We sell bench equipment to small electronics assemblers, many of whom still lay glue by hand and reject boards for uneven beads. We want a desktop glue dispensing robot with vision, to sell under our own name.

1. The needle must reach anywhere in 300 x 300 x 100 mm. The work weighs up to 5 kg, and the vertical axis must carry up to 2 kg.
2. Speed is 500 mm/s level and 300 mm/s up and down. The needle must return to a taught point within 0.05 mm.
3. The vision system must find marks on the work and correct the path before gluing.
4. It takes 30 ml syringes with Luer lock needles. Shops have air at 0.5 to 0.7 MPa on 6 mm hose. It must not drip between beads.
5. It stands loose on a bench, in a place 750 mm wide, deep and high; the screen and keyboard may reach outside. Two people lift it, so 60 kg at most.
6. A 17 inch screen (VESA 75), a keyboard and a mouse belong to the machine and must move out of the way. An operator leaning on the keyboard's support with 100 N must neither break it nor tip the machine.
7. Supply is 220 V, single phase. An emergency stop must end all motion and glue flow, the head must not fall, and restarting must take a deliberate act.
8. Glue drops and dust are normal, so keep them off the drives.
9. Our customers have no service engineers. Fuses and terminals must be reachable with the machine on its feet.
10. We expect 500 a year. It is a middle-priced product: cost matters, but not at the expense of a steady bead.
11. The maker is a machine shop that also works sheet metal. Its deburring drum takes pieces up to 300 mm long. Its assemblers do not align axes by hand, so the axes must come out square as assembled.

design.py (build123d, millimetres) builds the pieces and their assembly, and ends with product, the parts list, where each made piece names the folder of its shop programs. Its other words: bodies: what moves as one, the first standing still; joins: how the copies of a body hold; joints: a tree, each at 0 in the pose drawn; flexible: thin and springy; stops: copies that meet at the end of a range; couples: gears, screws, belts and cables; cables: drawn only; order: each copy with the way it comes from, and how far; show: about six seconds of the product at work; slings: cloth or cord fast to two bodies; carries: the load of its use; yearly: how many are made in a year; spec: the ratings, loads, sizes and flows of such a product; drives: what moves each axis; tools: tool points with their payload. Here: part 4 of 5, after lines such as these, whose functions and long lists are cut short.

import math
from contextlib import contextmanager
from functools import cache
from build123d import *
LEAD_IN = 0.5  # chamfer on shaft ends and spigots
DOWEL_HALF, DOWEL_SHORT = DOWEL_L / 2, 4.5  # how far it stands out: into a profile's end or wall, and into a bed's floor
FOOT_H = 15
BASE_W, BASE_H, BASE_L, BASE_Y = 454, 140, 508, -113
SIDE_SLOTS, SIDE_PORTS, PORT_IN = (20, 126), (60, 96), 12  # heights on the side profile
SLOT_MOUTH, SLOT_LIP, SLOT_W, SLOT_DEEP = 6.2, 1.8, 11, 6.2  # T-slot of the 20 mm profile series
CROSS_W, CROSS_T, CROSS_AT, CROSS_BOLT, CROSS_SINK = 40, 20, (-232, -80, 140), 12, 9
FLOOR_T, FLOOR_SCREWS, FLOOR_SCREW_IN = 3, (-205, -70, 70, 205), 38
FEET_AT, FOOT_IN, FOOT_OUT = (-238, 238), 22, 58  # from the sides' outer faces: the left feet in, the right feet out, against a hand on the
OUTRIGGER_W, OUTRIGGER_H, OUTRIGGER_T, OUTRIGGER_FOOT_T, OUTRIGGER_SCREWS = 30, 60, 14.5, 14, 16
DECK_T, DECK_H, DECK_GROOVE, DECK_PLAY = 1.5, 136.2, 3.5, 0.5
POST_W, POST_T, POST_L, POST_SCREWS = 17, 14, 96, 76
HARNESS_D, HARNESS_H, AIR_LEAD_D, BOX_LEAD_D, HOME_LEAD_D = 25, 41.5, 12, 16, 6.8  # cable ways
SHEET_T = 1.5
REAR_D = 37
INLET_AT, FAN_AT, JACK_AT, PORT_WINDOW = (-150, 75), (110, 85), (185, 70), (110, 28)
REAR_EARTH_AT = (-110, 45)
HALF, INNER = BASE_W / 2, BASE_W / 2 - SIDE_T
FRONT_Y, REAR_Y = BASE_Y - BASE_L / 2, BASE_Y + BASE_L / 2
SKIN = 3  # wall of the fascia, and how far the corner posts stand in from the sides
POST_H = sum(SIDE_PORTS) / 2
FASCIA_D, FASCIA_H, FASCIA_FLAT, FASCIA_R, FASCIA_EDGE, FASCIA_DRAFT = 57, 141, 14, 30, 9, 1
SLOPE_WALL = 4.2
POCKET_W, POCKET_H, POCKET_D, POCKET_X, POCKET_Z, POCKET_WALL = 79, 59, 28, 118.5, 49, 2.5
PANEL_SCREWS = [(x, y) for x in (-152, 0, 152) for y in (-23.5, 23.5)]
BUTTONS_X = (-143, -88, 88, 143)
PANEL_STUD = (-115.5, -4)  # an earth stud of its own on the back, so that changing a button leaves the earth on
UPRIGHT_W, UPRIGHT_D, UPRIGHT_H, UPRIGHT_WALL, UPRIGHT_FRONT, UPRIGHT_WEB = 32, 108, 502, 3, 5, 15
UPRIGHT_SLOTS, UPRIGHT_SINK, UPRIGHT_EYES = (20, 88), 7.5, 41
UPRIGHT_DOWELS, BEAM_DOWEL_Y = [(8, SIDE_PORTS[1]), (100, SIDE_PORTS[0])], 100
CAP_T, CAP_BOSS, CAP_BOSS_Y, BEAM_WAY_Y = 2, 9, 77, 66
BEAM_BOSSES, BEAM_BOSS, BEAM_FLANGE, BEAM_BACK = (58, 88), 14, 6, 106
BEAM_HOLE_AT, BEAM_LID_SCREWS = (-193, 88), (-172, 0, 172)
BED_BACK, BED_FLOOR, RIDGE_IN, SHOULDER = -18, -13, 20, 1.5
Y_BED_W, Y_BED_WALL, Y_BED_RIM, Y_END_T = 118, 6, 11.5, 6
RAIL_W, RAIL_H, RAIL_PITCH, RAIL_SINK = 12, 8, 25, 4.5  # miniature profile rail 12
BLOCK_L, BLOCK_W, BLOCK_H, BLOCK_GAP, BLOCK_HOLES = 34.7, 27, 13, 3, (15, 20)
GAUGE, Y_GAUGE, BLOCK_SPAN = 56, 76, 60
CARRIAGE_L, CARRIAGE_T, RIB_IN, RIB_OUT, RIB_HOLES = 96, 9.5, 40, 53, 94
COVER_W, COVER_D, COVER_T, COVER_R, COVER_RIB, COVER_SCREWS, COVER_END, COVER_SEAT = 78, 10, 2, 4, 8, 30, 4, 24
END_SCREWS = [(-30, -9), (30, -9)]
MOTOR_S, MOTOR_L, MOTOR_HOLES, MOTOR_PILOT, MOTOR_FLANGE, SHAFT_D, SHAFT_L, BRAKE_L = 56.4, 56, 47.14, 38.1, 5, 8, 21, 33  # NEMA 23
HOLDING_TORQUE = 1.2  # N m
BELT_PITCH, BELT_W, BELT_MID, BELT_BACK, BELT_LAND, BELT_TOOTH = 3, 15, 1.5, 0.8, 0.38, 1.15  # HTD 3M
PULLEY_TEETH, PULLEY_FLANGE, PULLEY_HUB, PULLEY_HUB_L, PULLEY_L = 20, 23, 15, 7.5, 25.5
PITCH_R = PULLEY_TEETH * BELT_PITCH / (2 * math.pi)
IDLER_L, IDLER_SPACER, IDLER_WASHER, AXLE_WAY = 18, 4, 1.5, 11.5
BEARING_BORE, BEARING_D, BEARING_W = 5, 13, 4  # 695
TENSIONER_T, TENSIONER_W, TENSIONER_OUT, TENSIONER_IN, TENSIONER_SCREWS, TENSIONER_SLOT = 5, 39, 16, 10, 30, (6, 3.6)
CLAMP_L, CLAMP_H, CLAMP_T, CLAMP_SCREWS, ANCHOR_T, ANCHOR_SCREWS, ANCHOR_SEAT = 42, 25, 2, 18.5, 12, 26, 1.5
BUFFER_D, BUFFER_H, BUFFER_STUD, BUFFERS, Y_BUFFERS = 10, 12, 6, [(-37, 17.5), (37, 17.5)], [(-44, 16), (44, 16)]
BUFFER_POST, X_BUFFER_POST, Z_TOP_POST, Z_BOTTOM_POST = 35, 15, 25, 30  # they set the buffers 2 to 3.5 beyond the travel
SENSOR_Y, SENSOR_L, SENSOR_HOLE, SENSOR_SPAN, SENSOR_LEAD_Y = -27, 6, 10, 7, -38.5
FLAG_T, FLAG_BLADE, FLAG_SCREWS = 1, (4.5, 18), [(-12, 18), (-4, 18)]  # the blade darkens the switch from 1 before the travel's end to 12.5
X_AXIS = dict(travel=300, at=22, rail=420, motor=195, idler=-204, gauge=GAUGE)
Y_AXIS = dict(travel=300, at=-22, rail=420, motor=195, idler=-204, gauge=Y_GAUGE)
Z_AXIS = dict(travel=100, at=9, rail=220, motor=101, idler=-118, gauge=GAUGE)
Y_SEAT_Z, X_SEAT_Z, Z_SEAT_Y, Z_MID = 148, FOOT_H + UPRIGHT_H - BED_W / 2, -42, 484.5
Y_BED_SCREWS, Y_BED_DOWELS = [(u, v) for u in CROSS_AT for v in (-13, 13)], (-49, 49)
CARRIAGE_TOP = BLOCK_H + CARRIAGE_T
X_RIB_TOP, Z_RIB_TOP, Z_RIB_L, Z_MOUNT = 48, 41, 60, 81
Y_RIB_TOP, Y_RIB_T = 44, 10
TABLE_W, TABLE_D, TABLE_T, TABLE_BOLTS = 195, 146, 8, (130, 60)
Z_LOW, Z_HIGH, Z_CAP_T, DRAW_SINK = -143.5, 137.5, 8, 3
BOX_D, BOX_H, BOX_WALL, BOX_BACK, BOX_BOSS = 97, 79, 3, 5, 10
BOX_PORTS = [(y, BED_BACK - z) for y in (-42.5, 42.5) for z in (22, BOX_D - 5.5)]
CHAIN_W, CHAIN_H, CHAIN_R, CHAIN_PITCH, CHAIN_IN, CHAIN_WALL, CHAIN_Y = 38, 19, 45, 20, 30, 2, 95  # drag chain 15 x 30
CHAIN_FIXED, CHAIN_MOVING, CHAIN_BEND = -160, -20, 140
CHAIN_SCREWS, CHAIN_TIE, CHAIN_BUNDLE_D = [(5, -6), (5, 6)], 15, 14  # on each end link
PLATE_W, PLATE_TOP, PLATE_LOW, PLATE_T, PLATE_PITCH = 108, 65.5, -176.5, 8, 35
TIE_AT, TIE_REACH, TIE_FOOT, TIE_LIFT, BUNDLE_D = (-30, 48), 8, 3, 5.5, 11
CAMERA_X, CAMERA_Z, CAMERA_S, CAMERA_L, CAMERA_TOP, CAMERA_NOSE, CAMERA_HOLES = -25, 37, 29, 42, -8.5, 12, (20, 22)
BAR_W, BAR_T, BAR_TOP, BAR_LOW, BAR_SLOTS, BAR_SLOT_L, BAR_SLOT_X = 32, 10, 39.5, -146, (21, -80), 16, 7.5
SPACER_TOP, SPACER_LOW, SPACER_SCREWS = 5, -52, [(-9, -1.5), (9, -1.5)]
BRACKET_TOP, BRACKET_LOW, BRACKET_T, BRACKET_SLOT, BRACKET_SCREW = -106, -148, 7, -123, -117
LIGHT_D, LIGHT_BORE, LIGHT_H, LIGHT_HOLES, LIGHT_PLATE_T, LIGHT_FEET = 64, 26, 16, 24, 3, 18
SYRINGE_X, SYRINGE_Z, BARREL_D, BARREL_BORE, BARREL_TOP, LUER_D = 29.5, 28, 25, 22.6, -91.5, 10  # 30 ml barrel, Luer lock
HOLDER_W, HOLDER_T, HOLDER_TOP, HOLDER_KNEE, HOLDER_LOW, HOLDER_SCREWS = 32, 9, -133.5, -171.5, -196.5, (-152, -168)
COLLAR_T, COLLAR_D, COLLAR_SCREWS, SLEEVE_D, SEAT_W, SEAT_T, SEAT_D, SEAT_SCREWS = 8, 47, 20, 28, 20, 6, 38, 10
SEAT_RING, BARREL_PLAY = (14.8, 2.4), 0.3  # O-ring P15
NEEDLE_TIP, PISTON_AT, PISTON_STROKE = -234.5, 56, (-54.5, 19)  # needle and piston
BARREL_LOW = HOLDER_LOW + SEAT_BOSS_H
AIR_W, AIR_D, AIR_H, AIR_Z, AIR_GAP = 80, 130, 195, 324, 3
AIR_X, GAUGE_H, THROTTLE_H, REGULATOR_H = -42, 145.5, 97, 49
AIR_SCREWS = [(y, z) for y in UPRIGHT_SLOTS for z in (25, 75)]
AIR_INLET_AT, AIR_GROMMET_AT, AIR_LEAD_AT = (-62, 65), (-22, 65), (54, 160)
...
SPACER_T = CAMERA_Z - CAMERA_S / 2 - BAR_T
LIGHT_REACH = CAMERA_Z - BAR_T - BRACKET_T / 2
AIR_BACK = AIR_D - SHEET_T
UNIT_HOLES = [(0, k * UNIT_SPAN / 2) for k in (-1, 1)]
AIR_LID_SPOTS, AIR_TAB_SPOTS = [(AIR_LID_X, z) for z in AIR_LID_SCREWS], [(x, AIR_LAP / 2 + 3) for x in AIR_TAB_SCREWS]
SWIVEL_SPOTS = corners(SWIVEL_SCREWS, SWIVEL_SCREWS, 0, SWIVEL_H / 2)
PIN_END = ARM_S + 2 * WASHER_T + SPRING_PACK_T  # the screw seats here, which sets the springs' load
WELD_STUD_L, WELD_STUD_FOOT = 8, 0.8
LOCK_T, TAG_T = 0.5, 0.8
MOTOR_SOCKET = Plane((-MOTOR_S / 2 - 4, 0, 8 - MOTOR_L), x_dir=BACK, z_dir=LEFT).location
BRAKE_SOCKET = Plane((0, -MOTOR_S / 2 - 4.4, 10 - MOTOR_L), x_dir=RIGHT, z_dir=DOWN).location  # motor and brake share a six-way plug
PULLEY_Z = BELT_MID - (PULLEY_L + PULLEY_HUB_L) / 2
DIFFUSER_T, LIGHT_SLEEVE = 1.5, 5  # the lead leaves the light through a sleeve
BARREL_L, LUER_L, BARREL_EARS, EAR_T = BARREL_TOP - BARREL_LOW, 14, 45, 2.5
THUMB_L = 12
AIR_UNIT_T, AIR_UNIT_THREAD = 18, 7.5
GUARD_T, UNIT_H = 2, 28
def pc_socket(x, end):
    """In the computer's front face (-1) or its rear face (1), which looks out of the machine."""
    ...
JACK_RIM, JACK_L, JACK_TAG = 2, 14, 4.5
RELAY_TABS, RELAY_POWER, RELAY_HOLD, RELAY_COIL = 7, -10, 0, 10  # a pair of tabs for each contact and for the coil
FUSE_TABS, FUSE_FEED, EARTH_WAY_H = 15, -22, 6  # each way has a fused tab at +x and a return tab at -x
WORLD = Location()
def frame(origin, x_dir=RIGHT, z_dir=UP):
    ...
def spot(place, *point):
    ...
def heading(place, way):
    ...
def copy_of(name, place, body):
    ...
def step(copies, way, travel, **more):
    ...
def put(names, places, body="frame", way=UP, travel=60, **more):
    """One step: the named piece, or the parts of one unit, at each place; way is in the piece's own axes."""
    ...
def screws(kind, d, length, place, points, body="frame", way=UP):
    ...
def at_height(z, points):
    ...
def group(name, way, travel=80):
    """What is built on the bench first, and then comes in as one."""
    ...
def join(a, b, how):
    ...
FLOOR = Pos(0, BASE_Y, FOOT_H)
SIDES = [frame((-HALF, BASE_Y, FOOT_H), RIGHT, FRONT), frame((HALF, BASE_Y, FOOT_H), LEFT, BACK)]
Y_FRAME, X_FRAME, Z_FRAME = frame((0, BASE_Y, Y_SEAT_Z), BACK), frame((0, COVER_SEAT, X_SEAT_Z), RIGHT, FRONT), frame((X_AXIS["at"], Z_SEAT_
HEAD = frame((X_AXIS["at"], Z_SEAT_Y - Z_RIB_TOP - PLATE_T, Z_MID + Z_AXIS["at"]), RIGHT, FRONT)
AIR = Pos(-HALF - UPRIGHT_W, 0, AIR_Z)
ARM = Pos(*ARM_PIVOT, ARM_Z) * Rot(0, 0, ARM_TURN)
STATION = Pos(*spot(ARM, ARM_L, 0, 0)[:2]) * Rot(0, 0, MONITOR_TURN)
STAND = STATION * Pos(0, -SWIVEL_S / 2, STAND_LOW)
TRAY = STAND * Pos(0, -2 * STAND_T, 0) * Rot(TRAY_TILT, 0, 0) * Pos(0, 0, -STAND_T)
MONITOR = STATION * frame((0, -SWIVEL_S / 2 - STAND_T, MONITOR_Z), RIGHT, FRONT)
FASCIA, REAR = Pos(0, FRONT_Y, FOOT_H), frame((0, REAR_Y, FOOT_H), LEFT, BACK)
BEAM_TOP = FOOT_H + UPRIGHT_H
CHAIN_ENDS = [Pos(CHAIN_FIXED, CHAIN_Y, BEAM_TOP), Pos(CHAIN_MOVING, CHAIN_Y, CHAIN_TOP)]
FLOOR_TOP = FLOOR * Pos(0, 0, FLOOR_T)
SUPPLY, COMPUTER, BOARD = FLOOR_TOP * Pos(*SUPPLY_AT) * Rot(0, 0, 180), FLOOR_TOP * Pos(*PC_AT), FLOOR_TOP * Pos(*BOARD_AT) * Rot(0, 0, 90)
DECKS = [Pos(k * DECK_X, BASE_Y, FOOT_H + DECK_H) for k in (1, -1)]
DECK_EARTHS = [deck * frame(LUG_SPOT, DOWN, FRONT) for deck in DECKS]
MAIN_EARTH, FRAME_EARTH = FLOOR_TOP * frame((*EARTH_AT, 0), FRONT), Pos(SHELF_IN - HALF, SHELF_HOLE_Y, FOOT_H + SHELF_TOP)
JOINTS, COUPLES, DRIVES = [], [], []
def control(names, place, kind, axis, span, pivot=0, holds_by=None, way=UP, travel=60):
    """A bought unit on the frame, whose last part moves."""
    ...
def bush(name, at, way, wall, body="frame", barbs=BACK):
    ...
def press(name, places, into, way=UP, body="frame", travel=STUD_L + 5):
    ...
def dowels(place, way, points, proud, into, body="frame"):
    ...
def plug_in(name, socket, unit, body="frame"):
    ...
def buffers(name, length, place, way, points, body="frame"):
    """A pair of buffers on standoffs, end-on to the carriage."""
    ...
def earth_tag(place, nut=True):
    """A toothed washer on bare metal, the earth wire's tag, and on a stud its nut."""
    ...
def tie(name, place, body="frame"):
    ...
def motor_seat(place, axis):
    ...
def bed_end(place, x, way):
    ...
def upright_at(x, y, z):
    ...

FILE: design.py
def build_axis(name, axis, place, bed, on, moves, carriage, speed):
    """Rails, motor, idler, belt, home switch and carriage of one axis, on its bed."""
    size, kind, out = ("Long", "Stepper", heading(place, UP)) if name != "Z" else ("Short", "Brake", heading(place, UP))
    here, back = place * Pos(axis["at"], 0, 0), [-v for v in out]
    put(f"{size} rail", [place * Pos(0, k * axis["gauge"] / 2) for k in (-1, 1)], on)
    screws("Cap", 3, 10, place, at_height(RAIL_H - RAIL_SINK, rail_holes(axis)), on)
    put(f"{size} rail block", [here * Pos(x, y) for x, y in corners(BLOCK_SPAN, axis["gauge"])], moves, RIGHT, axis["rail"] / 2 + 130)

    seat = motor_seat(place, axis)
    phase = (BELT_PITCH / 2 - (axis["motor"] - axis["at"])) % BELT_PITCH / BELT_PITCH * 360 / PULLEY_TEETH
    wheel = place * Pos(axis["motor"], 0, PULLEY_Z) * Rot(0, 0, phase)
    with group(f"{name} motor", back, 100):
        motor = step([copy_of(f"{kind} motor", seat, on), copy_of(f"{kind} motor shaft", seat * Rot(0, 0, phase), f"{name} rotor")], out, 60)
        pulley, = put("Pulley", wheel, f"{name} rotor")
        screws("Set", 3, 4, wheel, [(SHAFT_D / 2 + 3.5, 0, PULLEY_HUB_L / 2)], f"{name} rotor", RIGHT)
        screws("Set", 3, 4, wheel, [(0, SHAFT_D / 2 + 4, PULLEY_HUB_L / 2)], f"{name} rotor", BACK)
    screws("Cap", 4, 12, seat, at_height(-MOTOR_FLANGE, corners(MOTOR_HOLES, MOTOR_HOLES)), on, DOWN)

    axle, low = place * Pos(axis["idler"], 0, 0), IDLER_Z + IDLER_RIM
    high = low + BEARING_W + IDLER_SPACER
    with group(f"{name} tensioner", out):
        put("Tensioner", axle * Pos(0, 0, BED_FLOOR), on)
        put("Idler washer", axle * Pos(0, 0, low - IDLER_WASHER), on)
        with group(f"{name} idler", out):
            idler, = put("Idler", axle * Pos(0, 0, IDLER_Z), f"{name} idler")
            for z in (low, high):
                rings = step([copy_of("Bearing outer ring", axle * Pos(0, 0, z), f"{name} idler"), copy_of("Bearing inner ring", axle * Pos(0, 0, z), on)], out, 30)
                join(rings[0], idler, "glue")
                if z == low:
                    put("Idler spacer", axle * Pos(0, 0, low + BEARING_W), on)
        put("Idler washer", axle * Pos(0, 0, high + BEARING_W), on)
        screws("Button", 5, 20, axle, [(0, 0, high + BEARING_W + IDLER_WASHER)], on)

    face = here * frame((0, -PITCH_R - BELT_BACK, BELT_MID), RIGHT, FRONT)
    with group(f"{name} belt and clamp", out):  # it goes over both wheels while the tensioner still lies loose
        anchor, = put("Belt anchor", here, moves)
        band, = put(f"{name} belt", place, on, DOWN)
        put("Belt clamp", face, moves)
        screws("Button", 3, 12, face, [(0, z - BELT_MID, CLAMP_T) for z in CLAMP_HEIGHTS], moves)
    screws("Button", 3, 10, place, at_height(BED_FLOOR + TENSIONER_T, tensioner_spots(axis)), on)
    bush("Lead bush", spot(place, *lead_spot(axis), BED_FLOOR), out, bed, on, heading(place, RIGHT))
    put("Home switch", place * Pos(sensor_spot(axis), SENSOR_Y), on)
    screws("Button", 3, 6, place, at_height(2, sensor_screws(axis)), on)
    with group(f"{name} carriage", out):
        put(carriage, here, moves)
        if name == "X":
            dowels(here, UP, at_height(X_RIB_TOP, Z_DOWELS), DOWEL_SHORT, "X carriage-1", moves)
        put("Home flag", here * Pos(CARRIAGE_L / 2, 0), moves, RIGHT)
        screws("Button", 3, 6, here, [(CARRIAGE_L / 2 + FLAG_T, y, z) for y, z in FLAG_SCREWS], moves, RIGHT)
    screws("Cap", 3, 8, here, at_height(CARRIAGE_TOP - 4.5, block_holes(axis["gauge"])), moves)
    screws("Cap", 4, 12, here, at_height(CARRIAGE_TOP - 4.5, ANCHOR_SPOTS), moves)

    JOINTS.append({"name": name, "type": "slide", "on": on, "moves": moves, "at": spot(here, 0, 0, BLOCK_H), "axis": heading(place, RIGHT), "range": [k * axis["travel"] / 2 - axis["at"] for k in (-1, 1)]})
    JOINTS.extend({"name": f"{name} {part}", "type": "hinge", "on": on, "moves": f"{name} {part}", "at": spot(at, 0, 0, 0), "axis": out} for part, at in (("rotor", wheel), ("idler", axle)))
    COUPLES.append({"follows": f"{name} rotor", "drive": name, "ratio": 360 / (PULLEY_TEETH * BELT_PITCH), "between": [pulley, anchor], "belt": band})
    COUPLES.append({"follows": f"{name} idler", "drive": f"{name} rotor", "between": [idler, pulley], "belt": band})
    pull = 1000 * HOLDING_TORQUE / PITCH_R  # at rest; the motor keeps about half of it at full speed
    DRIVES.append({"joint": name, "by": motor, "rated": round(pull / 2), "peak": round(pull), "speed": speed, "brake": name == "Z"})


def slot_nuts(k, spots, way=RIGHT):
    """Slid into a side's slots from the rear, or with way LEFT from the front."""
    put("Slot nut", [frame((k * (HALF - SLOT_LIP), y, FOOT_H + h), BACK, (k, 0, 0)) for y, h in spots], way=way, travel=160)


def build_base():
    put("Floor", FLOOR)
    press("Stud", [FLOOR * Pos(x, y) for x, y in STUD_SPOTS], "Floor-1", DOWN)
    for name, place, hand in (("Left side", SIDES[0], 1), ("Right side", SIDES[1], -1)):
        with group(name.lower(), UP):
            side, = put(name, place)
            dowels(place, LEFT, [(0, h, hand * (BASE_Y - y)) for y, h in UPRIGHT_DOWELS], DOWEL_HALF, side)
    screws("Button", 4, 12, FLOOR, at_height(0, FLOOR_HOLES), way=DOWN)
    for k in (-1, 1):
        slot_nuts(k, UPRIGHT_BOLTS)  # the uprights' nuts go in before those of the rear outrigger bar their way
    for u, way in zip(FEET_AT, (LEFT, RIGHT)):
        outrigger = FLOOR * Pos(HALF, u)
        slot_nuts(1, [(BASE_Y + u + k * OUTRIGGER_SCREWS / 2, SIDE_SLOTS[0]) for k in (-1, 1)], way)
        put("Outrigger", outrigger, way=RIGHT, travel=100)
        screws("Cap", 6, 20, outrigger, [(OUTRIGGER_T, k * OUTRIGGER_SCREWS / 2, SIDE_SLOTS[0]) for k in (-1, 1)], way=RIGHT)
    put(["Foot stud", "Foot"], [FLOOR * Pos(x, y) for x, y in FEET], way=DOWN)
    top = FLOOR_TOP
    put(["Power supply", "Terminal cover"], SUPPLY, travel=160)
    screws("Button", 4, 6, FLOOR, at_height(0, SUPPLY_SCREWS), way=DOWN)
    put("Computer", COMPUTER, travel=160)
    screws("Button", 4, 8, FLOOR, at_height(0, PC_SCREWS), way=DOWN)
    put("Stepper driver", [top * Pos(x, y) for x, y in DRIVERS_AT], travel=160)
    for names, at in (("Stop relay", RELAY_AT), ("Drive fuse block", DRIVE_FUSES_AT), ("Fuse block", FUSES_AT), (["Mains filter", "Filter terminals"], FILTER_AT), ("Earth bar", EARTH_BAR_AT)):
        put(names, top * Pos(*at), travel=160)
    put("Lock washer", [top * Pos(x, y, 3) for x, y in EARTH_BAR_STUDS])
    put("Nut M4", [top * Pos(at) for at in at_height(3, UNIT_STUDS) + at_height(3 + LOCK_T, EARTH_BAR_STUDS)])
    earth_tag(MAIN_EARTH)
    earth_tag(FRAME_EARTH, nut=False)
    screws("Button", 4, 10, FRAME_EARTH, [(0, 0, LOCK_T + TAG_T)])
    put("Board post", [top * Pos(x, y) for x, y in POST_SPOTS])
    screws("Button", 3, 8, FLOOR, at_height(0, POST_SPOTS), way=DOWN)
    put("Motion board", BOARD * Pos(0, 0, BOARD_LIFT), travel=160)
    screws("Button", 3, 6, top, at_height(BOARD_LIFT + BOARD_T, POST_SPOTS))
    for name, x in PC_INSIDE.items():
        plug_in(name, COMPUTER * pc_socket(x, -1), "Computer-1")
    bars = [Pos(0, BASE_Y + u, Y_SEAT_Z + BED_BACK) for u in CROSS_AT]
    with group("rear cross member", UP):  # its dowels set both sides level with each other, and the Y bed square to them
        bar, = put("Cross member", bars[-1])
        dowels(bars[-1], UP, [(v, 0, 0) for v in Y_BED_DOWELS], DOWEL_SHORT, bar)
        dowels(bars[-1], DOWN, [(k * (HALF - SHELF_IN), 0, -CROSS_T) for k in (-1, 1)], DOWEL_SHORT, bar)
    put("Cross member", bars[:-1])
    screws("Cap", 6, 20, WORLD, [spot(bar, x, y, -CROSS_SINK) for bar in bars for x, y in corners(2 * (HALF - SHELF_IN), 2 * CROSS_BOLT)])


def y_end(way):
    end = bed_end(Y_FRAME, way * Y_BED_L / 2, way)
    with group("Y rear end" if way > 0 else "Y front end", heading(end, UP)):
        put("Y end plate", end)
        put("Buffer post", [end * at for at in facing(DOWN, *at_height(0, Y_BUFFERS))])
        screws("Button", 4, 12, end, at_height(Y_END_T, Y_BUFFERS))
        put("Buffer", [end * at for at in facing(DOWN, *at_height(-BUFFER_POST, Y_BUFFERS))])
    screws("Button", 4, 16, end, at_height(Y_END_T, END_SCREWS))
    return end


def build_y():
    with group("Y axis", UP, 120):
        put("Y bed", Y_FRAME)
        build_axis("Y", Y_AXIS, Y_FRAME, "Y bed-1", "frame", "table", "Y saddle", 500)
    screws("Flat", 5, 16, Y_FRAME, at_height(BED_FLOOR, Y_BED_SCREWS))
    plug_in("Motor plug", motor_seat(Y_FRAME, Y_AXIS) * MOTOR_SOCKET, "Stepper motor-1")
    ends = [y_end(way) for way in (1, -1)]
    screws("Cap", 3, 40, ends[1], [(0, DRAW_Z, Y_END_T)])
    put("Y cover", Y_FRAME)
    for end in ends:
        screws("Flat", 3, 12, end, at_height(Y_END_T, Y_COVER_PORTS))
    table = Pos(0, BASE_Y + Y_AXIS["at"], Y_SEAT_Z + Y_RIB_TOP + TABLE_T)
    put("Table", table, "table")
    screws("Cap", 5, 12, table, at_height(-5, corners(*TABLE_BOLTS)), "table")


def fit_upright(name, k):
    post, out = Pos(k * HALF, 0, FOOT_H), (k, 0, 0)
    with group(name.lower(), out):
        put(name, post)
        buffers("X buffer post", X_BUFFER_POST, X_FRAME, (-k, 0, 0), [(k * HALF, y, z) for y, z in BUFFERS])
    screws("Cap", 6, 30, post, [(k * (UPRIGHT_W - UPRIGHT_SINK), y, h) for y, h in UPRIGHT_BOLTS], way=out)


def bolt_beam(k):
    post, out = Pos(k * HALF, 0, FOOT_H), (k, 0, 0)
    screws("Cap", 6, 16, post, [(k * UPRIGHT_WALL, BEAM_BOSSES[0], z) for z in BEAM_ROWS], way=out)
    screws("Cap", 6, 35, post, [(k * (UPRIGHT_W - BEAM_SINK), BEAM_BOSSES[1], z) for z in BEAM_ROWS], way=out)


def build_bridge():
    fit_upright("Left upright", -1)
    bush("Side bush", (-INNER, UPRIGHT_D / 2, FOOT_H + HARNESS_H), RIGHT, "Left side-1")
    with group("X axis", RIGHT):  # the beam hangs on its dowels while it is bolted
        put("Beam", X_FRAME)
        for k in (-1, 1):
            dowels(X_FRAME, (k, 0, 0), [(k * HALF, y, z) for y, z in BEAM_DOWELS], DOWEL_HALF, "Beam-1")
        bush("Beam bush", (*BEAM_HOLE_AT, BEAM_TOP), UP, "Beam-1", barbs=RIGHT)
        build_axis("X", X_AXIS, X_FRAME, "Beam-1", "frame", "cross slide", "X carriage", 500)
        plug_in("Motor plug", motor_seat(X_FRAME, X_AXIS) * MOTOR_SOCKET, "Stepper motor-2")
    bolt_beam(-1)
    fit_upright("Right upright", 1)
    bolt_beam(1)
    screws("Cap", 3, 16, X_FRAME, [(-HALF - UPRIGHT_WALL, 0, DRAW_Z)], way=LEFT)
    bush("Upright bush", (-HALF, BEAM_WAY_Y, X_SEAT_Z), RIGHT, "Left upright-1")
    put("X cover", X_FRAME * Pos(0, 0, COVER_SEAT))
    screws("Button", 3, 16, X_FRAME, at_height(COVER_SEAT + COVER_D, corners(X_COVER_L - 2 * COVER_END, COVER_SCREWS)))
    lid = X_FRAME * Pos(0, 0, COVER_SEAT - BEAM_BACK)
    put("Beam lid", lid, way=DOWN)
    screws("Button", 4, 8, lid, at_height(-SHEET_T, BEAM_LID_SPOTS), way=DOWN)
    with group("arm block", RIGHT):
        block, = put("Arm block", Pos(*ARM_PIVOT, ARM_BLOCK_Z))
        press("Pivot pin", ARM * Pos(0, 0, -WASHER_T), block, DOWN, travel=PIN_SEAT + PIN_END + 10)
    screws("Cap", 5, 50, frame((HALF + UPRIGHT_W, ARM_PIVOT[1], ARM_BLOCK_Z), BACK, RIGHT), at_height(ARM_BLOCK[0] - 6, ARM_BLOCK_SCREWS))
    for cap in (Pos(HALF, 0, BEAM_TOP), Pos(-HALF - UPRIGHT_W, 0, BEAM_TOP)):
        put("Upright cap", cap)
        screws("Button", 4, 8, cap, at_height(CAP_T, CAP_SCREWS))

def build_z():
    on = "cross slide"
    put("Z housing", Z_FRAME, on)
    screws("Cap", 4, 16, Z_FRAME, at_height(BED_FLOOR, Z_MOUNT_SPOTS), on)
    build_axis("Z", Z_AXIS, Z_FRAME, "Z housing-1", on, "head", "Z slider", 300)
    low, top = bed_end(Z_FRAME, Z_LOW, -1), bed_end(Z_FRAME, Z_HIGH, 1)
    with group("Z bottom end", DOWN):
        put("Z bottom cap", low, on)
        buffers("Z bottom buffer post", Z_BOTTOM_POST, low, DOWN, at_height(0, BUFFERS), on)
    screws("Button", 4, 16, low, at_height(Z_CAP_T - 2, END_SCREWS), on)
    screws("Cap", 3, 20, low, [(0, DRAW_Z, Z_CAP_T - DRAW_SINK)], on)
    hanger = Pos(CHAIN_MOVING, HANGER_Y, CHAIN_TOP)
    with group("motor box", BACK, 120):
        put("Motor box", top, on)
        put("Motor box floor", top * Pos(0, 0, -BOX_H), on, DOWN)
        screws("Button", 4, 12, top, at_height(-BOX_H - CAP_T, BOX_PORTS), on, DOWN)
        bush("Motor box bush", (X_AXIS["at"] + BOX_LEAD_X, HANGER_Y, BOX_LEAD_Z), BACK, "Motor box-1", on, UP)
        put("Chain hanger", hanger, on, BACK)
        screws("Button", 4, 8, WORLD, [(X_AXIS["at"] + x, HANGER_Y + CAP_T, z) for x, z in CHAIN_HANGER], on, BACK)
    lead, = put("Motor plug", motor_seat(Z_FRAME, Z_AXIS) * BRAKE_SOCKET, on, path=[[0, 10, 0], [0, 0, 60]])  # in through the open top of the box
    join(lead, "Brake motor-1", "press")
    with group("Z top end", UP):
        put("Z top cap", top, on)
        buffers("Z top buffer post", Z_TOP_POST, top, DOWN, at_height(0, BUFFERS), on)
    screws("Button", 4, 16, top, at_height(Z_CAP_T - 2, END_SCREWS + BOX_PORTS), on)
    cover = Z_FRAME * Pos((Z_LOW + Z_HIGH) / 2, 0, COVER_SEAT)
    put("Z cover", cover, on)
    screws("Button", 3, 16, cover, at_height(COVER_D, corners(Z_COVER_L - 2 * COVER_END, COVER_SCREWS)), on)
    put("Drag chain", Pos(0, CHAIN_Y, BEAM_TOP), way=BACK)
    for end, body in zip(CHAIN_ENDS, ("frame", on)):  # a tie grips all leads inside each end bracket
        screws("Button", 3, 8, end, at_height(CHAIN_WALL, CHAIN_SCREWS), body)
        tie("Chain tie", end * Pos(CHAIN_TIE, 0), body)
    put("Nut M3", [CHAIN_ENDS[1] * at for at in facing(DOWN, *at_height(-CAP_T, CHAIN_SCREWS))], on, travel=10)
    put("Nut M4", CHAIN_ENDS[1] * facing(DOWN, (CHAIN_TIE, 0, -CAP_T))[0], on, travel=10)


CAMERA = upright_at(CAMERA_X, CAMERA_TOP - CAMERA_L, CAMERA_Z)
LIGHT = upright_at(CAMERA_X, BRACKET_LOW - LIGHT_PLATE_T, CAMERA_Z)
SYRINGE = upright_at(SYRINGE_X, BARREL_LOW, SYRINGE_Z)
TRIGGER_AT = (7.5, 7.5)
HEAD_TIE = HEAD * Pos(*TIE_AT) * Rot(0, 0, 180)


def build_head():
    on, bar = "head", HEAD * Pos(CAMERA_X, 0, 0)
    face = bar * Pos(0, 0, BAR_T)
    put("Tool plate", HEAD, on)
    screws("Cap", 5, 12, HEAD, at_height(-5, corners(RIB_HOLES, PLATE_PITCH)), on)
    tie("Bundle tie", HEAD_TIE, on)
    put("Camera bar", bar, on)
    screws("Cap", 4, 12, face, at_height(-4.5, BAR_SCREWS), on)
    with group("ring light", FRONT):
        put("Light plate", LIGHT, on)
        put("Light bracket", face, on, BACK)
        screws("Flat", 3, 10, LIGHT, [(k * LIGHT_FEET / 2, LIGHT_REACH, 0) for k in (-1, 1)], on, DOWN)
        step([copy_of("Ring light", LIGHT, on), copy_of("Diffuser", LIGHT * Pos(0, 0, -LIGHT_H), on)], DOWN, 30)
        screws("Cap", 3, 8, LIGHT, at_height(LIGHT_PLATE_T, corners(LIGHT_HOLES, LIGHT_HOLES)), on)
    screws("Cap", 4, 12, face, at_height(BRACKET_T - 4, BRACKET_SCREWS), on)
    with group("camera", FRONT):
        put("Camera spacer", face, on)
        put("Camera", CAMERA, on, FRONT)
        screws("Cap", 3, 12, face, at_height(4, CAMERA_SCREWS), on, DOWN)
        put(["Lens", "Lens glass"], CAMERA * Pos(0, 0, -CAMERA_NOSE), on, DOWN)
    screws("Cap", 4, 16, face, at_height(SPACER_T - 4.5, SPACER_SCREWS), on)
    put("Data plug", CAMERA * Pos(0, 0, CAMERA_L), on)
    put("Trigger plug", CAMERA * Pos(*TRIGGER_AT, CAMERA_L), on)
    upper, lower = upright_at(SYRINGE_X, HOLDER_TOP, SYRINGE_Z), upright_at(SYRINGE_X, HOLDER_LOW, SYRINGE_Z) * Rot(0, 180, 0)
    holder = HEAD * Pos(SYRINGE_X, 0, 0)
    with group("syringe holder", FRONT):
        put("Syringe holder", holder, on)
        for name, place, span, seat, length in (("Upper collar", upper, COLLAR_SCREWS, COLLAR_T - 3, 12), ("Lower collar", lower, SEAT_SCREWS, SEAT_T - 3, 10)):
            put(name, place, on)
            screws("Cap", 3, length, place, [(k * span / 2, SYRINGE_Z - HOLDER_T / 2, seat) for k in (-1, 1)], on)
    screws("Cap", 4, 12, holder, [(0, y, HOLDER_T - 4.5) for y in HOLDER_SCREWS], on)
    put("Barrel sleeve", upper, on)
    parts = (("Barrel", 0), ("Piston", PISTON_AT), ("Adapter", BARREL_L), ("Adapter ring", BARREL_L - 7.5))
    put("Seat ring", upright_at(SYRINGE_X, HOLDER_LOW + SEAT_RING[1] / 2, SYRINGE_Z), on, travel=10)  # stretched over the boss, it keeps spilt glue off the seat and bears no load
    step([copy_of(name, SYRINGE * Pos(0, 0, z), "piston" if name == "Piston" else on) for name, z in parts], UP, 130)
    JOINTS.append({"name": "piston", "type": "slide", "on": on, "moves": "piston", "at": spot(SYRINGE, 0, 0, PISTON_AT), "axis": UP, "range": PISTON_STROKE, "holds_by": "load"})
    put(["Needle hub", "Needle"], SYRINGE, on, DOWN, 20)
    put("Thumb screw", [place * facing(FRONT, (0, -d / 2 - THUMB_L, t / 2))[0] for place, d, t in ((upper, BARREL_D, COLLAR_T), (lower, LUER_D, SEAT_T))], on, travel=20)


def air_face(z):
    return AIR * frame((AIR_X, 0, z), RIGHT, FRONT)


def air_unit(x, z):
    return AIR * frame((x, AIR_BACK - SHEET_T, z), RIGHT, FRONT)


def build_air():
    with group("air chassis", LEFT):
        put("Air chassis", AIR)
        press("Clinch nut", [AIR * at for at in facing(FRONT, *[(x, AIR_BACK - SHEET_T, z) for x, z in AIR_LID_SPOTS])], "Air chassis-1")
        press("Clinch nut", [AIR * Pos(x, y, 2 * SHEET_T) for x, y in AIR_TAB_SPOTS], "Air chassis-1")
    screws("Button", 4, 10, AIR, [(-SHEET_T, y, z) for y, z in AIR_SCREWS], way=LEFT)
    bush("Air box bush", spot(AIR, -SHEET_T, *AIR_LEAD_AT), LEFT, "Air chassis-1")
    for name, at in (("Dispense valve", VALVE_AT), ("Ejector", EJECTOR_AT)):
        put(name, air_unit(*at), travel=AIR_D)
        screws("Button", 3, 8, air_unit(*at), at_height(-SHEET_T, UNIT_HOLES), way=DOWN)
    put("Air inlet", AIR * Pos(*AIR_INLET_AT, AIR_H))
    put("Panel nut", AIR * Pos(*AIR_INLET_AT, AIR_H - SHEET_T - 3), way=DOWN, travel=25)
    join(put("Grommet", AIR * Pos(*AIR_GROMMET_AT, AIR_H))[0], "Air chassis-1", "snap")  # spare way for a hose
    with group("air cover", LEFT, 100):
        put("Air cover", AIR)
        control(["Gauge", "Gauge dial", "Gauge pointer"], air_face(GAUGE_H), "hinge", DOWN, (0, 270), holds_by="load")
        put("Gauge nut", air_face(GAUGE_H) * Pos(0, 0, -SHEET_T - 5), way=DOWN, travel=40)
        control(["Throttle", "Throttle knob"], air_face(THROTTLE_H), "hinge", UP, (0, 1440), way=DOWN, travel=30)
        put("Panel nut", air_face(THROTTLE_H))
        control(["Regulator", "Regulator knob"], air_face(REGULATOR_H), "hinge", UP, (0, 1440), way=DOWN, travel=40)
        put("Regulator nut", air_face(REGULATOR_H))
    screws("Button", 3, 6, AIR, [(x, AIR_D, z) for x, z in AIR_LID_SPOTS], way=BACK)
    screws("Button", 3, 6, AIR, at_height(0, AIR_TAB_SPOTS), way=DOWN)


PANEL = FASCIA * SLOPE.location
PANEL_EARTH = PANEL * frame((*PANEL_STUD, -SHEET_T - WELD_STUD_FOOT), BACK, DOWN)
ROCKER, STOP = (FASCIA * frame((k * POCKET_X, POCKET_D - FASCIA_D, POCKET_Z), RIGHT, FRONT) for k in (-1, 1))
FAN = REAR * Pos(-FAN_AT[0], FAN_AT[1], REAR_D - SHEET_T) * Rot(0, 180, 0) * Rot(0, 0, -90)
JACK, MONITOR_SOCKET = REAR * Pos(-JACK_AT[0], JACK_AT[1], REAR_D), MONITOR * facing(DOWN, (*MONITOR_JACK, 0))[0]
VIDEO_SOCKET = COMPUTER * pc_socket(dict(PC_OUTSIDE)["Video plug"], 1)
REAR_EARTH = REAR * Pos(-REAR_EARTH_AT[0], REAR_EARTH_AT[1], REAR_D - SHEET_T) * Rot(0, 180, 0)


def build_ends():
    for side in SIDES:
        for turn in (0, 180):
            post = side * Pos(0, POST_H, 0) * Rot(turn, 0, 0) * Pos(0, 0, BASE_L / 2)
            put("Corner post", post)
            screws("Cap", 5, 20, post, [(PORT_IN, h - POST_H, POST_T - 5.5) for h in SIDE_PORTS])
    with group("fascia", FRONT, 100):
        put("Fascia", FASCIA)
        put("Blank plate", PANEL * Pos(0, 0, -SHEET_T), way=(0, -1, 1))
        with group("button panel", heading(PANEL, UP)):
            put("Button panel", PANEL)
            join(put("Weld stud", PANEL_EARTH, travel=10)[0], "Button panel-1", "weld")
            earth_tag(PANEL_EARTH)
            for x in BUTTONS_X:
                control(["Push button", "Push button cap"], PANEL * Pos(x, 0), "slide", DOWN, (0, PANEL_PUSH_BUTTON_TRAVEL), holds_by="hand")
            put("Push button nut", [PANEL * Pos(x, 0, PANEL_PUSH_BUTTON_PANEL - SHEET_T) for x in BUTTONS_X], way=DOWN)
        screws("Button", 3, 8, PANEL, at_height(0, PANEL_SCREWS))
        put("Nut M3", [PANEL * at for at in facing(DOWN, *at_height(-SLOPE_WALL, PANEL_SCREWS))], travel=10)
        join(control(["Power switch", "Power rocker"], ROCKER, "hinge", BACK, (0, 2 * LIT_ROCKER_SWITCH_TILT), LIT_ROCKER_SWITCH_RIM / 2), "Fascia-1", "snap")
        put("Stop guard", STOP)
        control(["Emergency stop", "Stop mushroom"], STOP * Pos(0, 0, GUARD_T), "slide", DOWN, (0, EMERGENCY_STOP_TRAVEL))
        put("Stop nut", STOP * Pos(0, 0, GUARD_T), way=DOWN)
        put("Stop contacts", STOP * Pos(0, 0, GUARD_T), way=DOWN)
    for k in (-1, 1):
        screws("Button", 4, 10, FASCIA, [at for side, at in FASCIA_SCREWS if side == k], way=(k, 0, 0))


def close_base():
    """All is wired from above before the decks go in. For service the rear cover comes off and the decks slide out."""
    for name, deck, lug in zip(("right deck", "left deck"), DECKS, DECK_EARTHS):
        with group(name, BACK, BASE_L + 30):
            put("Deck", deck)
            screws("Button", 4, 8, lug, [(0, 0, -DECK_T)], way=DOWN)
            earth_tag(lug)
    with group("rear cover", BACK):
        put("Rear cover", REAR)
        press("Stud", REAR_EARTH * Pos(0, 0, -SHEET_T), "Rear cover-1", DOWN)
        join(put("Mains inlet", REAR * Pos(-INLET_AT[0], INLET_AT[1], REAR_D))[0], "Rear cover-1", "snap")
        put("DC socket", JACK, travel=25)
        put("Panel nut", JACK * Pos(0, 0, -SHEET_T - 3), way=DOWN, travel=25)
        put(["Fan", "Fan rotor"], FAN)
        screws("Button", 4, 10, FAN, at_height(-SHEET_T, corners(FAN_P, FAN_P)), way=DOWN)
        for x, y in corners(FAN_P, FAN_P):
            nut = FAN * Pos(x, y, FAN_FL)
            step([copy_of("Nut M4", nut, "frame")], None, None, path=[[round(v, 3) for v in heading(nut, move)] for move in ((0, 0, 6), (x, y, 0))])
        earth_tag(REAR_EARTH)
    for k in (-1, 1):
        screws("Button", 4, 10, REAR, [(k * (HALF - SKIN + SHEET_T), POST_H + i * POST_SCREWS / 2, POST_T / 2) for i in (-1, 1)], way=(k, 0, 0))


def pivot(pin, body):
    """Beyond the arm: the screw seats on the pin's end, which squeezes the springs by 1.05 to 670 N."""
    put("Friction washer", pin * Pos(0, 0, WASHER_T + ARM_S), body, travel=15)
    put("Disc spring pack", pin * Pos(0, 0, PIN_END - SPRING_PACK_T), body, travel=15)
    put("Pivot washer", pin * Pos(0, 0, PIN_END), body, travel=15)
    screws("Button", 6, 12, pin, [(0, 0, PIN_END + PIVOT_WASHER_T)], body)


ARM_LEAD_TIE = ARM * frame((ARM_TIE, ARM_S / 2, ARM_S / 2), RIGHT, BACK)


def build_station():
    put("Friction washer", ARM * Pos(0, 0, -WASHER_T))
    with group("arm", UP):
        arm, = put("Arm", ARM, "arm")
        for way, z in ((DOWN, LEAD_IN), (UP, ARM_S - EYE_BUSH_L - LEAD_IN)):
            press("Pivot bush", [ARM * Pos(x, 0, z) for x in (0, ARM_L)], arm, way, "arm")
        tie("Lead tie", ARM_LEAD_TIE, "arm")
    pivot(ARM * Pos(0, 0, -WASHER_T), "frame")
    on, swivel = "monitor", STATION * Pos(0, 0, SWIVEL_Z)
    pin = swivel * Rot(180, 0, 0)
    put("Friction washer", swivel * Pos(0, 0, -WASHER_T), on)
    with group("swivel", UP):
        block, = put("Swivel block", swivel, on)
        press("Pivot pin", pin, block, DOWN, on, SWIVEL_H + PIN_END + 10)
    pivot(pin, on)
    with group("stand", heading(STATION, FRONT)):
        put("Monitor post", STAND, on)
        join(put("Tray", TRAY, on)[0], "Monitor post-1", "weld")  # four plug welds, ground flush
    screws("Button", 5, 12, swivel, [(x, -SWIVEL_S / 2 - STAND_T, z) for x, z in SWIVEL_SPOTS], on, FRONT)
    put(["Monitor", "Screen"], MONITOR, on)
    screws("Button", 4, 10, MONITOR, at_height(-STAND_T, corners(VESA, VESA)), on, DOWN)
    plug_in("Video plug", VIDEO_SOCKET, "Computer-1")
    plug_in("DC plug", JACK * Pos(0, 0, JACK_RIM), "DC socket-1")
    plug_in("DC plug", MONITOR_SOCKET, "Monitor-1", on)
    join(put(["Keyboard base", "Keyboard"], TRAY * Pos(KEYBOARD_X, KEYBOARD_D / 2 - TRAY_D, TRAY_T), on)[0], "Tray-1", "rests")
    join(put(["Mouse base", "Mouse"], TRAY * Pos(*MOUSE_AT, TRAY_T), on)[0], "Tray-1", "rests")
    JOINTS.append({"name": "arm", "type": "hinge", "on": "frame", "moves": "arm", "at": spot(ARM, 0, 0, 0), "axis": UP, "range": ARM_SWING, "holds_by": ["Friction washer-1", "Arm-1"]})
    JOINTS.append({"name": "monitor", "type": "hinge", "on": "arm", "moves": on, "at": spot(swivel, 0, 0, 0), "axis": UP, "range": MONITOR_SWING, "holds_by": ["Friction washer-3", "Arm-1"]})


for build in (build_base, build_y, build_bridge, build_z, build_head, build_air, build_ends, close_base, build_station):
    build()


# Cables and air tubes. A way lists bodies, corners (points) and places where the cable hangs free (Free).
CABLES = []
BLACK, GREY, RED, BROWN, BLUE, EARTH, TUBE = "black rubber", "grey plastic", "red plastic", "brown plastic", "blue plastic", "#7aa81e plastic", "clear"


class Free(tuple):
    """A point that the cable passes in a smooth curve."""


def cable(d, finish, *way):
    nodes, body = [], "frame"
    for item in way:
        if isinstance(item, str):
            body = item
        else:
            nodes.append((body, Vector(*item), isinstance(item, Free)))
    through = []
    for i, (body, at, free) in enumerate(nodes):
        before, after = at - nodes[max(i - 1, 0)][1], nodes[min(i + 1, len(nodes) - 1)][1] - at
        ways = [v.normalized() for v in (before, after) if v.length]
        if free or len(ways) == 1:
            points = [(at, (ways[0] + ways[-1]).normalized())]
        else:
            cut = min(max(3.6 * d * math.tan(math.radians(ways[0].get_angle(ways[1])) / 2), d), before.length * (0.49 if i > 1 else 0.95), after.length * (0.49 if i < len(nodes) - 2 else 0.95))
            points = [(at - ways[0] * cut, ways[0]), (at + ways[1] * cut, ways[1])]
        through += [[body, [round(v, 2) for v in point], [round(v, 3) + 0 for v in along]] for point, along in points]
    CABLES.append({"d": d, "finish": finish, "through": through})


def line_on(place, *points):
    return [spot(place, *point) for point in points]


def in_base(*points):
    """From the middle of the floor's top; 88 passes under the cross members, and 108 under the Y bed."""
    return line_on(FLOOR_TOP, *points)


def plug(name, level, pin=0):
    """Up from a plug on the board; pin counts from the middle of its wired ways."""
    (x, y), along = PLUGS[name], pin * JST_PITCH[PLUG_KINDS[name][0]]
    x, y = (x, y + along) if abs(x) == PLUG_COLUMN else (x + along, y)
    return line_on(BOARD, (x, y, BOARD_LIFT + BOARD_T + 1), (x, y, level))


def terminal(n, level, out=16):
    """Out and up from the supply's terminals: 0 to 2 are +24 V, 3 to 5 are 0 V, then earth, neutral and live."""
    x, y = POWER_SUPPLY_ENCLOSED_L / 2, (n - 5.25) * POWER_SUPPLY_ENCLOSED_PITCH
    return line_on(SUPPLY, (x - 6, y, 20.5), (x + out, y, 20.5), (x + out, y, level))


def tab(at, x, y, level):
    """Up from a push-on tab of the relay, the filter or a fuse block."""
    return in_base(*[(at[0] + x, at[1] + y, z) for z in (UNIT_H + 7, level)])


def driver_plug(n, x, y, level):
    return in_base(*[(DRIVERS_AT[n][0] + x, DRIVERS_AT[n][1] + y, z) for z in (DRIVER_SIZE[2] + 1, level)])


def plug_lead(name, socket, run, x=0):
    """Straight out of the back of a plug."""
    back = DC_GRIP[1] if name == "DC plug" else LEAD_PLUGS[name][1][2]
    return line_on(socket, (x, 0, back - 1), (x, 0, back + run))


def pc_lead(name, run, level, x=0):
    start, corner = plug_lead(name, COMPUTER * pc_socket(PC_INSIDE[name], -1), run, x)
    return [start, corner, (*corner[:2], FOOT_H + FLOOR_T + level)]


def earth_way(n, side, level):
    return line_on(FLOOR_TOP * Pos(*EARTH_BAR_AT), *[(side * x, EARTH_WAYS[n], z) for x, z in ((1, EARTH_WAY_H), (16, EARTH_WAY_H), (16, level))])


def tag_lead(place, run):
    return line_on(place, (14 + run, 0, 3), (13, 0, 3))


RISER_X, WAY_Z, LANE_R = -HALF - UPRIGHT_W / 2, FOOT_H + HARNESS_H, 7


def lane(n):
    return polar(LANE_R, 45 * n) if n else (0, 0)


def lane_level(n):
    return HARNESS_H - FLOOR_T + lane(n)[1]


def riser(n, x, top=True):
    """Rearward along x, across the base, through the left side and up the left upright, in one of nine lanes."""
    y, z = lane(n)
    way = [(x, 15, WAY_Z + z), (x, UPRIGHT_D / 2 + y, WAY_Z + z), (RISER_X + z / 2, UPRIGHT_D / 2 + y, WAY_Z + z)]
    return way + [(RISER_X + z / 2, BEAM_WAY_Y - 8 + 0.7 * y, X_SEAT_Z - z)] * top


# Each line's lane in the riser, its place across the chain, and its place in the ties at the chain's ends
CHAIN_LINES = {"motor": (0, -12.1, (-4.2, -1.2)), "brake": (2, -7.8, (-3.9, 3)), "home": (5, -4.7, (-1.3, 4.6)), "light": (7, -1.6, (-0.6, 1.4)),
               "trigger": (1, 2.2, (-0.2, -4.6)), "data": (8, 7.3, (3.7, -1.3)), "air": (6, 12.4, (3, 3.7))}


def chain(line):
    """Up out of the beam, through the drag chain, and out of the tie at its moving end."""
    n, across, (side, up) = CHAIN_LINES[line]
    (a, b), y, low = lane(n), CHAIN_Y + across, BEAM_TOP + CHAIN_H / 2
    fixed, moving = ([Free(p) for p in line_on(end, *[(CHAIN_TIE + TIE_REACH + run, side, TIE_LIFT + CHAIN_BUNDLE_D / 2 + up) for run in (-8, 0, 6)])] for end in CHAIN_ENDS)
    bend = [Free((CHAIN_BEND + polar(CHAIN_R, turn)[0], y, low + CHAIN_R + polar(CHAIN_R, turn)[1])) for turn in range(-90, 91, 30)]
    runs = [[Free((x, y, z)) for x in (start + 3 * CHAIN_PITCH, start + 4 * CHAIN_PITCH, CHAIN_BEND - 25)] for start, z in ((CHAIN_FIXED, low), (CHAIN_MOVING, low + 2 * CHAIN_R))]
    return [*[(BEAM_HOLE_AT[0] + b, BEAM_HOLE_AT[1] + a, h - b) for h in (X_SEAT_Z, BEAM_TOP + 25)], *fixed, *runs[0], *bend[:4], "cross slide", *bend[4:], *runs[1][::-1], *moving[::-1]]


def to_chain(line, x):
    return [*riser(CHAIN_LINES[line][0], x), *chain(line)]


def into_box(line, x, z):
    """From the chain round and down behind the motor box, and in at its hole; x and z count from the motor's axis."""
    _, across, (side, up) = CHAIN_LINES[line]
    x, y, z = X_AXIS["at"] + x, CHAIN_Y + 20 + across, BOX_LEAD_Z + z
    return [(CHAIN_MOVING - 30 - up, CHAIN_Y + side, CHAIN_TOP + 14 + up), (CHAIN_MOVING - 30 - up, y, z), (x, y, z)]


def home_lead(place, axis, depth):
    return line_on(place, (*lead_spot(axis), depth), (*lead_spot(axis), -1.5))


LOOP = [(-41, 86, 628), (-42, 63, 643), (-28, 42, 646), (-29, 18, 638), (-80, 0, 606), (-138, -36, 574), (-164, -73, 532), (-129, -110, 478), (-68, -108, 498), (-41, -102, 534)]


def head_loop(x=0, y=0, z=0, start=0):
    """The loop that hangs between the chain and the head."""
    points = [Free((a + x, b + y, c + z)) for a, b, c in LOOP]
    return ["cross slide", *points[start:7], "head", *points[7:]]


def through_tie(y, z):
    return [Free(p) for p in line_on(HEAD_TIE, *[(TIE_REACH + k * 4, -z, TIE_LIFT + BUNDLE_D / 2 - y) for k in (1, -1)])]

def wire_mains():
    inlet = lambda x, z: [(INLET_AT[0] + x, REAR_Y + y, FOOT_H + INLET_AT[1] + z) for y in (6, -12)]
    for n, (finish, k) in enumerate(((BROWN, -1), (BLUE, 1))):  # live and neutral
        lug = lambda x: line_on(ROCKER, (x, -5.5 * k, -42), (x, -5.5 * k, -25))
        cable(2.5, finish, *inlet(7 * k, 3), *tab(FILTER_AT, 10 * k, 12.5, 66)[::-1])
        cable(2.5, finish, *tab(FILTER_AT, 10 * k, -12.5, 70 + 3 * n), *in_base((4 * n - 198, 150, 70 + 3 * n), (4 * n - 198, -215, 70)), *lug(0))
        cable(2.5, finish, *lug(10)[::-1], *in_base((-176 - 4 * n, -222, 50)), *terminal(8 - n, 46, 14 + 4 * n)[::-1])
    cable(2.5, EARTH, *inlet(0, 7), *in_base((EARTH_AT[0], EARTH_AT[1] - 28, 50)), *tag_lead(MAIN_EARTH, 14))
    cable(2.5, EARTH, *earth_way(0, -1, 62), *in_base((-188, 140, 62), (-188, -130, 62)), *terminal(6, 62, 25.5)[::-1])
    cable(2.5, EARTH, *earth_way(1, -1, 58), *in_base((-192, 145, 58), (-192, -200, 58)), *line_on(PANEL_EARTH, (0, 0, 70), (3, 0, 36), (26, 0, 20)), *tag_lead(PANEL_EARTH, 12))
    cable(2.5, EARTH, *earth_way(2, -1, 60), *tag_lead(FRAME_EARTH, 22))
    cable(2.5, EARTH, *earth_way(3, -1, 50), *tag_lead(DECK_EARTHS[1], 18))
    cable(2.5, EARTH, *earth_way(4, 1, 60), *in_base((-90, 250, 96)), *tag_lead(DECK_EARTHS[0], 14))
    cable(2.5, EARTH, *earth_way(5, 1, 42), *in_base((-80, 260, 42)), *tag_lead(REAR_EARTH, 16))


def wire_base():
    round_drivers, (computer, monitor, board, _) = in_base((40, -90, 76))[0], FUSE_WAYS
    cable(3.6, RED, *terminal(0, 52), *tab(RELAY_AT, -RELAY_TABS, RELAY_POWER, 52)[::-1])
    cable(3.6, RED, *tab(RELAY_AT, RELAY_TABS, RELAY_POWER, 52), *tab(DRIVE_FUSES_AT, FUSE_TABS, FUSE_FEED, 52)[::-1])
    cable(3.6, BLACK, *terminal(4, 57), *tab(DRIVE_FUSES_AT, -FUSE_TABS, FUSE_FEED, 57)[::-1])
    for finish, n, k in ((RED, 1, 1), (BLACK, 5, -1)):
        fused = lambda at, way, level: tab(at, k * FUSE_TABS, way, level)
        cable(3.6, finish, *terminal(n, 64 + 2 * k), *fused(FUSES_AT, FUSE_FEED, 64 + 2 * k)[::-1])
        for i in range(3):
            cable(2.5, finish, *fused(DRIVE_FUSES_AT, FUSE_WAYS[i], 88 - 3 * i), *in_base((DRIVERS_AT[i][0] + 2.5 * k, -100, 88)), *driver_plug(i, 2.5 * k, -34, 88)[::-1])
        cable(1.8, finish, *fused(DRIVE_FUSES_AT, FUSE_WAYS[3], 74 + k), *plug("sense", 74 + k, -k / 2)[::-1])
        cable(2.5, finish, *fused(FUSES_AT, board, 70 + 1.5 * k), *plug("supply", 70 + 1.5 * k, k / 2)[::-1])
        cable(2.5, finish, *fused(FUSES_AT, computer, 50 + 1.5 * k), *in_base((186, -110, 50 + 1.5 * k), (186, 80, 50 + 1.5 * k)), *pc_lead("Power plug", 16, 44, 2 * k)[::-1])
        cable(2.5, finish, *fused(FUSES_AT, monitor, 60 + 1.5 * k), *in_base((192, -105, 60 + 1.5 * k), (192, 215, 60 + 1.5 * k)), *line_on(JACK, (3 * k, 0, -45), (3 * k, 0, 1 - JACK_L - JACK_TAG)))
        for y, pin in ((RELAY_COIL, -1), (RELAY_HOLD, 1)):
            cable(1.8, finish if y == RELAY_COIL else RED, *tab(RELAY_AT, k * RELAY_TABS, y, 80 + pin + 2 * k), *plug("relay", 80 + pin + 2 * k, pin - k / 2)[::-1])
        for i in (-1, 1):  # both contacts of the stop button
            x, up = i * EMERGENCY_STOP_BLOCK_W / 2, (0, 0, 8 + i + 2 * k)
            cable(1.8, RED, *plug("stop", 84 + i + 2 * k, i - k / 2), Vector(round_drivers) + up, *in_base((POCKET_X + x + k, -190, 80)), *line_on(STOP, (x, 32 * k, -62), (x, 32 * k, -37), (x, 17 * k, -37)))
        cable(1.2, finish, *plug("fan", 82 + k, -k / 2), *in_base((45, 110, 82 + k)), *line_on(FAN, (k, -42, 35), (k, -42, 1.5), (k, -FAN_S / 2, 1)))
        for i, x in enumerate(BUTTONS_X, 1):
            cable(1.5, finish, *plug(f"button {i}", 66 + k, -k / 2), *line_on(PANEL, (x + 4.75 * k, 0, -68), (x + 4.75 * k, 0, -36)))
    for n, axis in enumerate("XYZ"):
        cable(4, GREY, *plug(axis + " driver", 96 + 5 * n), *driver_plug(n, 0, 23, 96 + 5 * n)[::-1])  # step, direction, enable
    cable(4, BLACK, *pc_lead("USB plug", 16, 50), *line_on(BOARD, *[(MODULE_AT[0] + x, MODULE_AT[1], z) for x, z in ((46, 50), (46, 17), (22, 17))]))
    cable(5, BLACK, *driver_plug(1, 0, -16, 103), *in_base((0, -11, 103), (0, 45, 64)), *plug_lead("Motor plug", motor_seat(Y_FRAME, Y_AXIS) * MOTOR_SOCKET, 40)[::-1])
    cable(2.5, BLACK, *plug("Y home", 72), *in_base((-SENSOR_LEAD_Y, 110, 72)), *home_lead(Y_FRAME, Y_AXIS, -58))


def wire_bridge():
    def motor_lead(n, level, x, lane_number):
        return [*driver_plug(n, 0, -16, level), *in_base((x, -11, level), (x, 70, lane_level(lane_number)))]

    cable(5, BLACK, *motor_lead(0, 98, -25, 4), *riser(4, -25), (-180, 84, X_SEAT_Z), *plug_lead("Motor plug", motor_seat(X_FRAME, X_AXIS) * MOTOR_SOCKET, 70)[::-1])
    cable(2.5, BLACK, *plug("X home", lane_level(3)), *riser(3, -186), (-190, 84, X_SEAT_Z - 4), *line_on(X_FRAME, (-130, -20, -25.5), (-80, SENSOR_LEAD_Y, -25.5)), *home_lead(X_FRAME, X_AXIS, -25.5))
    lead_z = AIR_Z + AIR_LEAD_AT[1]
    cable(3, BLACK, *plug("valve", lane_level(6)), *riser(6, -176, False), (RISER_X + 2, AIR_LEAD_AT[0] - 2, lead_z), *line_on(AIR, (-24, AIR_LEAD_AT[0] - 2, AIR_LEAD_AT[1])), *line_on(air_unit(*VALVE_AT), (0, 33, 44), (0, 33, 22)))
    socket = motor_seat(Z_FRAME, Z_AXIS) * BRAKE_SOCKET
    cable(5, BLACK, *motor_lead(2, 108, -35, 0), *to_chain("motor", -35), *into_box("motor", 33, -2), plug_lead("Motor plug", socket, 0, -2)[0])
    cable(3, BLACK, *plug("brake", lane_level(2)), *to_chain("brake", -170), *into_box("brake", 33, 3), plug_lead("Motor plug", socket, 0, 3)[0])
    beside = [(X_AXIS["at"] + x, y, BOX_LEAD_Z + z) for x, y, z in ((29, 58, 5), (33, 40, 14), (33, -6, 14))]
    cable(2.5, BLACK, *plug("Z home", lane_level(5)), *to_chain("home", -181), *into_box("home", 29, 5), *beside, *home_lead(Z_FRAME, Z_AXIS, -25))


def wire_head():
    cable(13, BLACK, *head_loop(start=3))
    cable(5.5, BLACK, *pc_lead("Network plug", 24, 58), *in_base((-14, 75, 58)), *to_chain("data", -14), *head_loop(0, -2.5), *through_tie(-2.5, 0),
          *[Free(p) for p in line_on(CAMERA, (2, 18, 100), (8, 7, 97), (5, -4, 87))], spot(CAMERA, 0, -6, CAMERA_L + 32))
    cable(4, BLACK, *plug("camera", lane_level(1)), *to_chain("trigger", -156), *head_loop(2, 2), *through_tie(2.6, -1), *[Free(p) for p in line_on(CAMERA, (2, 24, 96), (7, 16, 91))], spot(CAMERA, *TRIGGER_AT, CAMERA_L + 36))
    cable(3, BLACK, *plug("light", lane_level(7)), *to_chain("light", -164), *head_loop(-1, 2, -3), *through_tie(0.5, -3.8),
          *[Free(p) for p in ((-1, -107, 526), (-14, -112, 511), (-32, -119, 488), (-72, -133, 440), (-85, -140, 386), (-62, -131, 346))], spot(LIGHT, -LIGHT_D / 2 - LIGHT_SLEEVE, 0, -5))
    side = line_on(AIR, *[(x, AIR_LEAD_AT[0] + 2, AIR_LEAD_AT[1]) for x in (-30, 14)]) + [(-HALF, BEAM_WAY_Y, X_SEAT_Z + 6)]
    cable(4, TUBE, *line_on(air_unit(*VALVE_AT), (-12, -8, 9), (-38, -8, 9), (-38, 25, 35)), *side, *chain("air"), *head_loop(-2, 0, 3),
          *through_tie(1.2, 3.2), *[Free(p) for p in ((12, -106, 549), (42, -111, 515))], *[Free(p) for p in line_on(SYRINGE, (0, 0, BARREL_L + 50))], spot(SYRINGE, 0, 0, BARREL_L + 15))


def pipe_air():
    """Inlet, regulator, valve, syringe. Without current the valve opens the syringe to the ejector, which the throttle feeds from the line and which draws the drip back."""
    regulator, throttle, valve, ejector = air_face(REGULATOR_H), air_face(THROTTLE_H), air_unit(*VALVE_AT), air_unit(*EJECTOR_AT)
    cable(6, BLUE, *line_on(AIR, (*AIR_INLET_AT, AIR_H - 8), (*AIR_INLET_AT, AIR_H - 65)), *line_on(regulator, (-9, 5, -76), (-9, 5, -39)))
    cable(4, BLUE, *line_on(regulator, (9, 0, -39), (9, 0, -74)), *line_on(valve, (0, 0, 50), (0, 0, AIR_UNIT_T + 1)))
    cable(4, BLUE, *line_on(regulator, (-9, -7, -39), (-9, -7, -68), (-30, 20, -62)), *line_on(throttle, (0, 0, -54), (0, 0, -23)))
    cable(4, BLUE, *line_on(regulator, (10, 21, -28), (10, 60, -28), (14, 70, -56)), *line_on(air_face(GAUGE_H), (0, 0, -54), (0, 0, -23)))
    cable(4, BLUE, *line_on(throttle, (-9, 0, -14), (-33, 0, -14), (-30, -20, -86)), *line_on(ejector, (0, 0, 44), (0, 0, AIR_UNIT_T + 1)))
    cable(4, BLUE, spot(valve, 0, -21, 9), spot(ejector, 0, 21, 9))


def wire_station():
    """The monitor's video lead and its 24 V lead, along the back of the arm."""
    def along_arm(up, *beyond):
        held = line_on(ARM_LEAD_TIE, *[(TIE_REACH + run, up, TIE_LIFT + (VIDEO_LEAD_D + POWER_LEAD_D) / 2) for run in (-28, 0, 22)])
        return ["arm", *[Free(p) for p in [spot(ARM, 55, 28, 8 - up), *held, *line_on(ARM, *beyond)]]]

    cable(VIDEO_LEAD_D, BLACK, *plug_lead("Video plug", VIDEO_SOCKET, 26), Free((225, 236, 62)), Free((284, 185, 145)), Free((302, 122, 238)), *along_arm(POWER_LEAD_D / 2, (184, 28, 10), (208, 33, -4), (213, 15, -22)),
          "monitor", *[Free(p) for p in line_on(STATION, (-48, -6, 243), (-68, -24, 256), (-81, -34, 288))], spot(MONITOR, -86, -MONITOR_H / 2 - 18, 12))
    cable(POWER_LEAD_D, BLACK, *plug_lead("DC plug", JACK * Pos(0, 0, JACK_RIM), 18), Free((245, 218, 108)), Free((286, 178, 160)), Free((301, 120, 244)), *along_arm(-VIDEO_LEAD_D / 2, (184, 24, 19), (206, 30, 45)),
          "monitor", *[Free(p) for p in line_on(STATION, (-12, 38, 350), (-45, 40, 405))], *plug_lead("DC plug", MONITOR_SOCKET, 20)[::-1])


for wire in (wire_mains, wire_base, wire_bridge, wire_head, pipe_air, wire_station):
    wire()
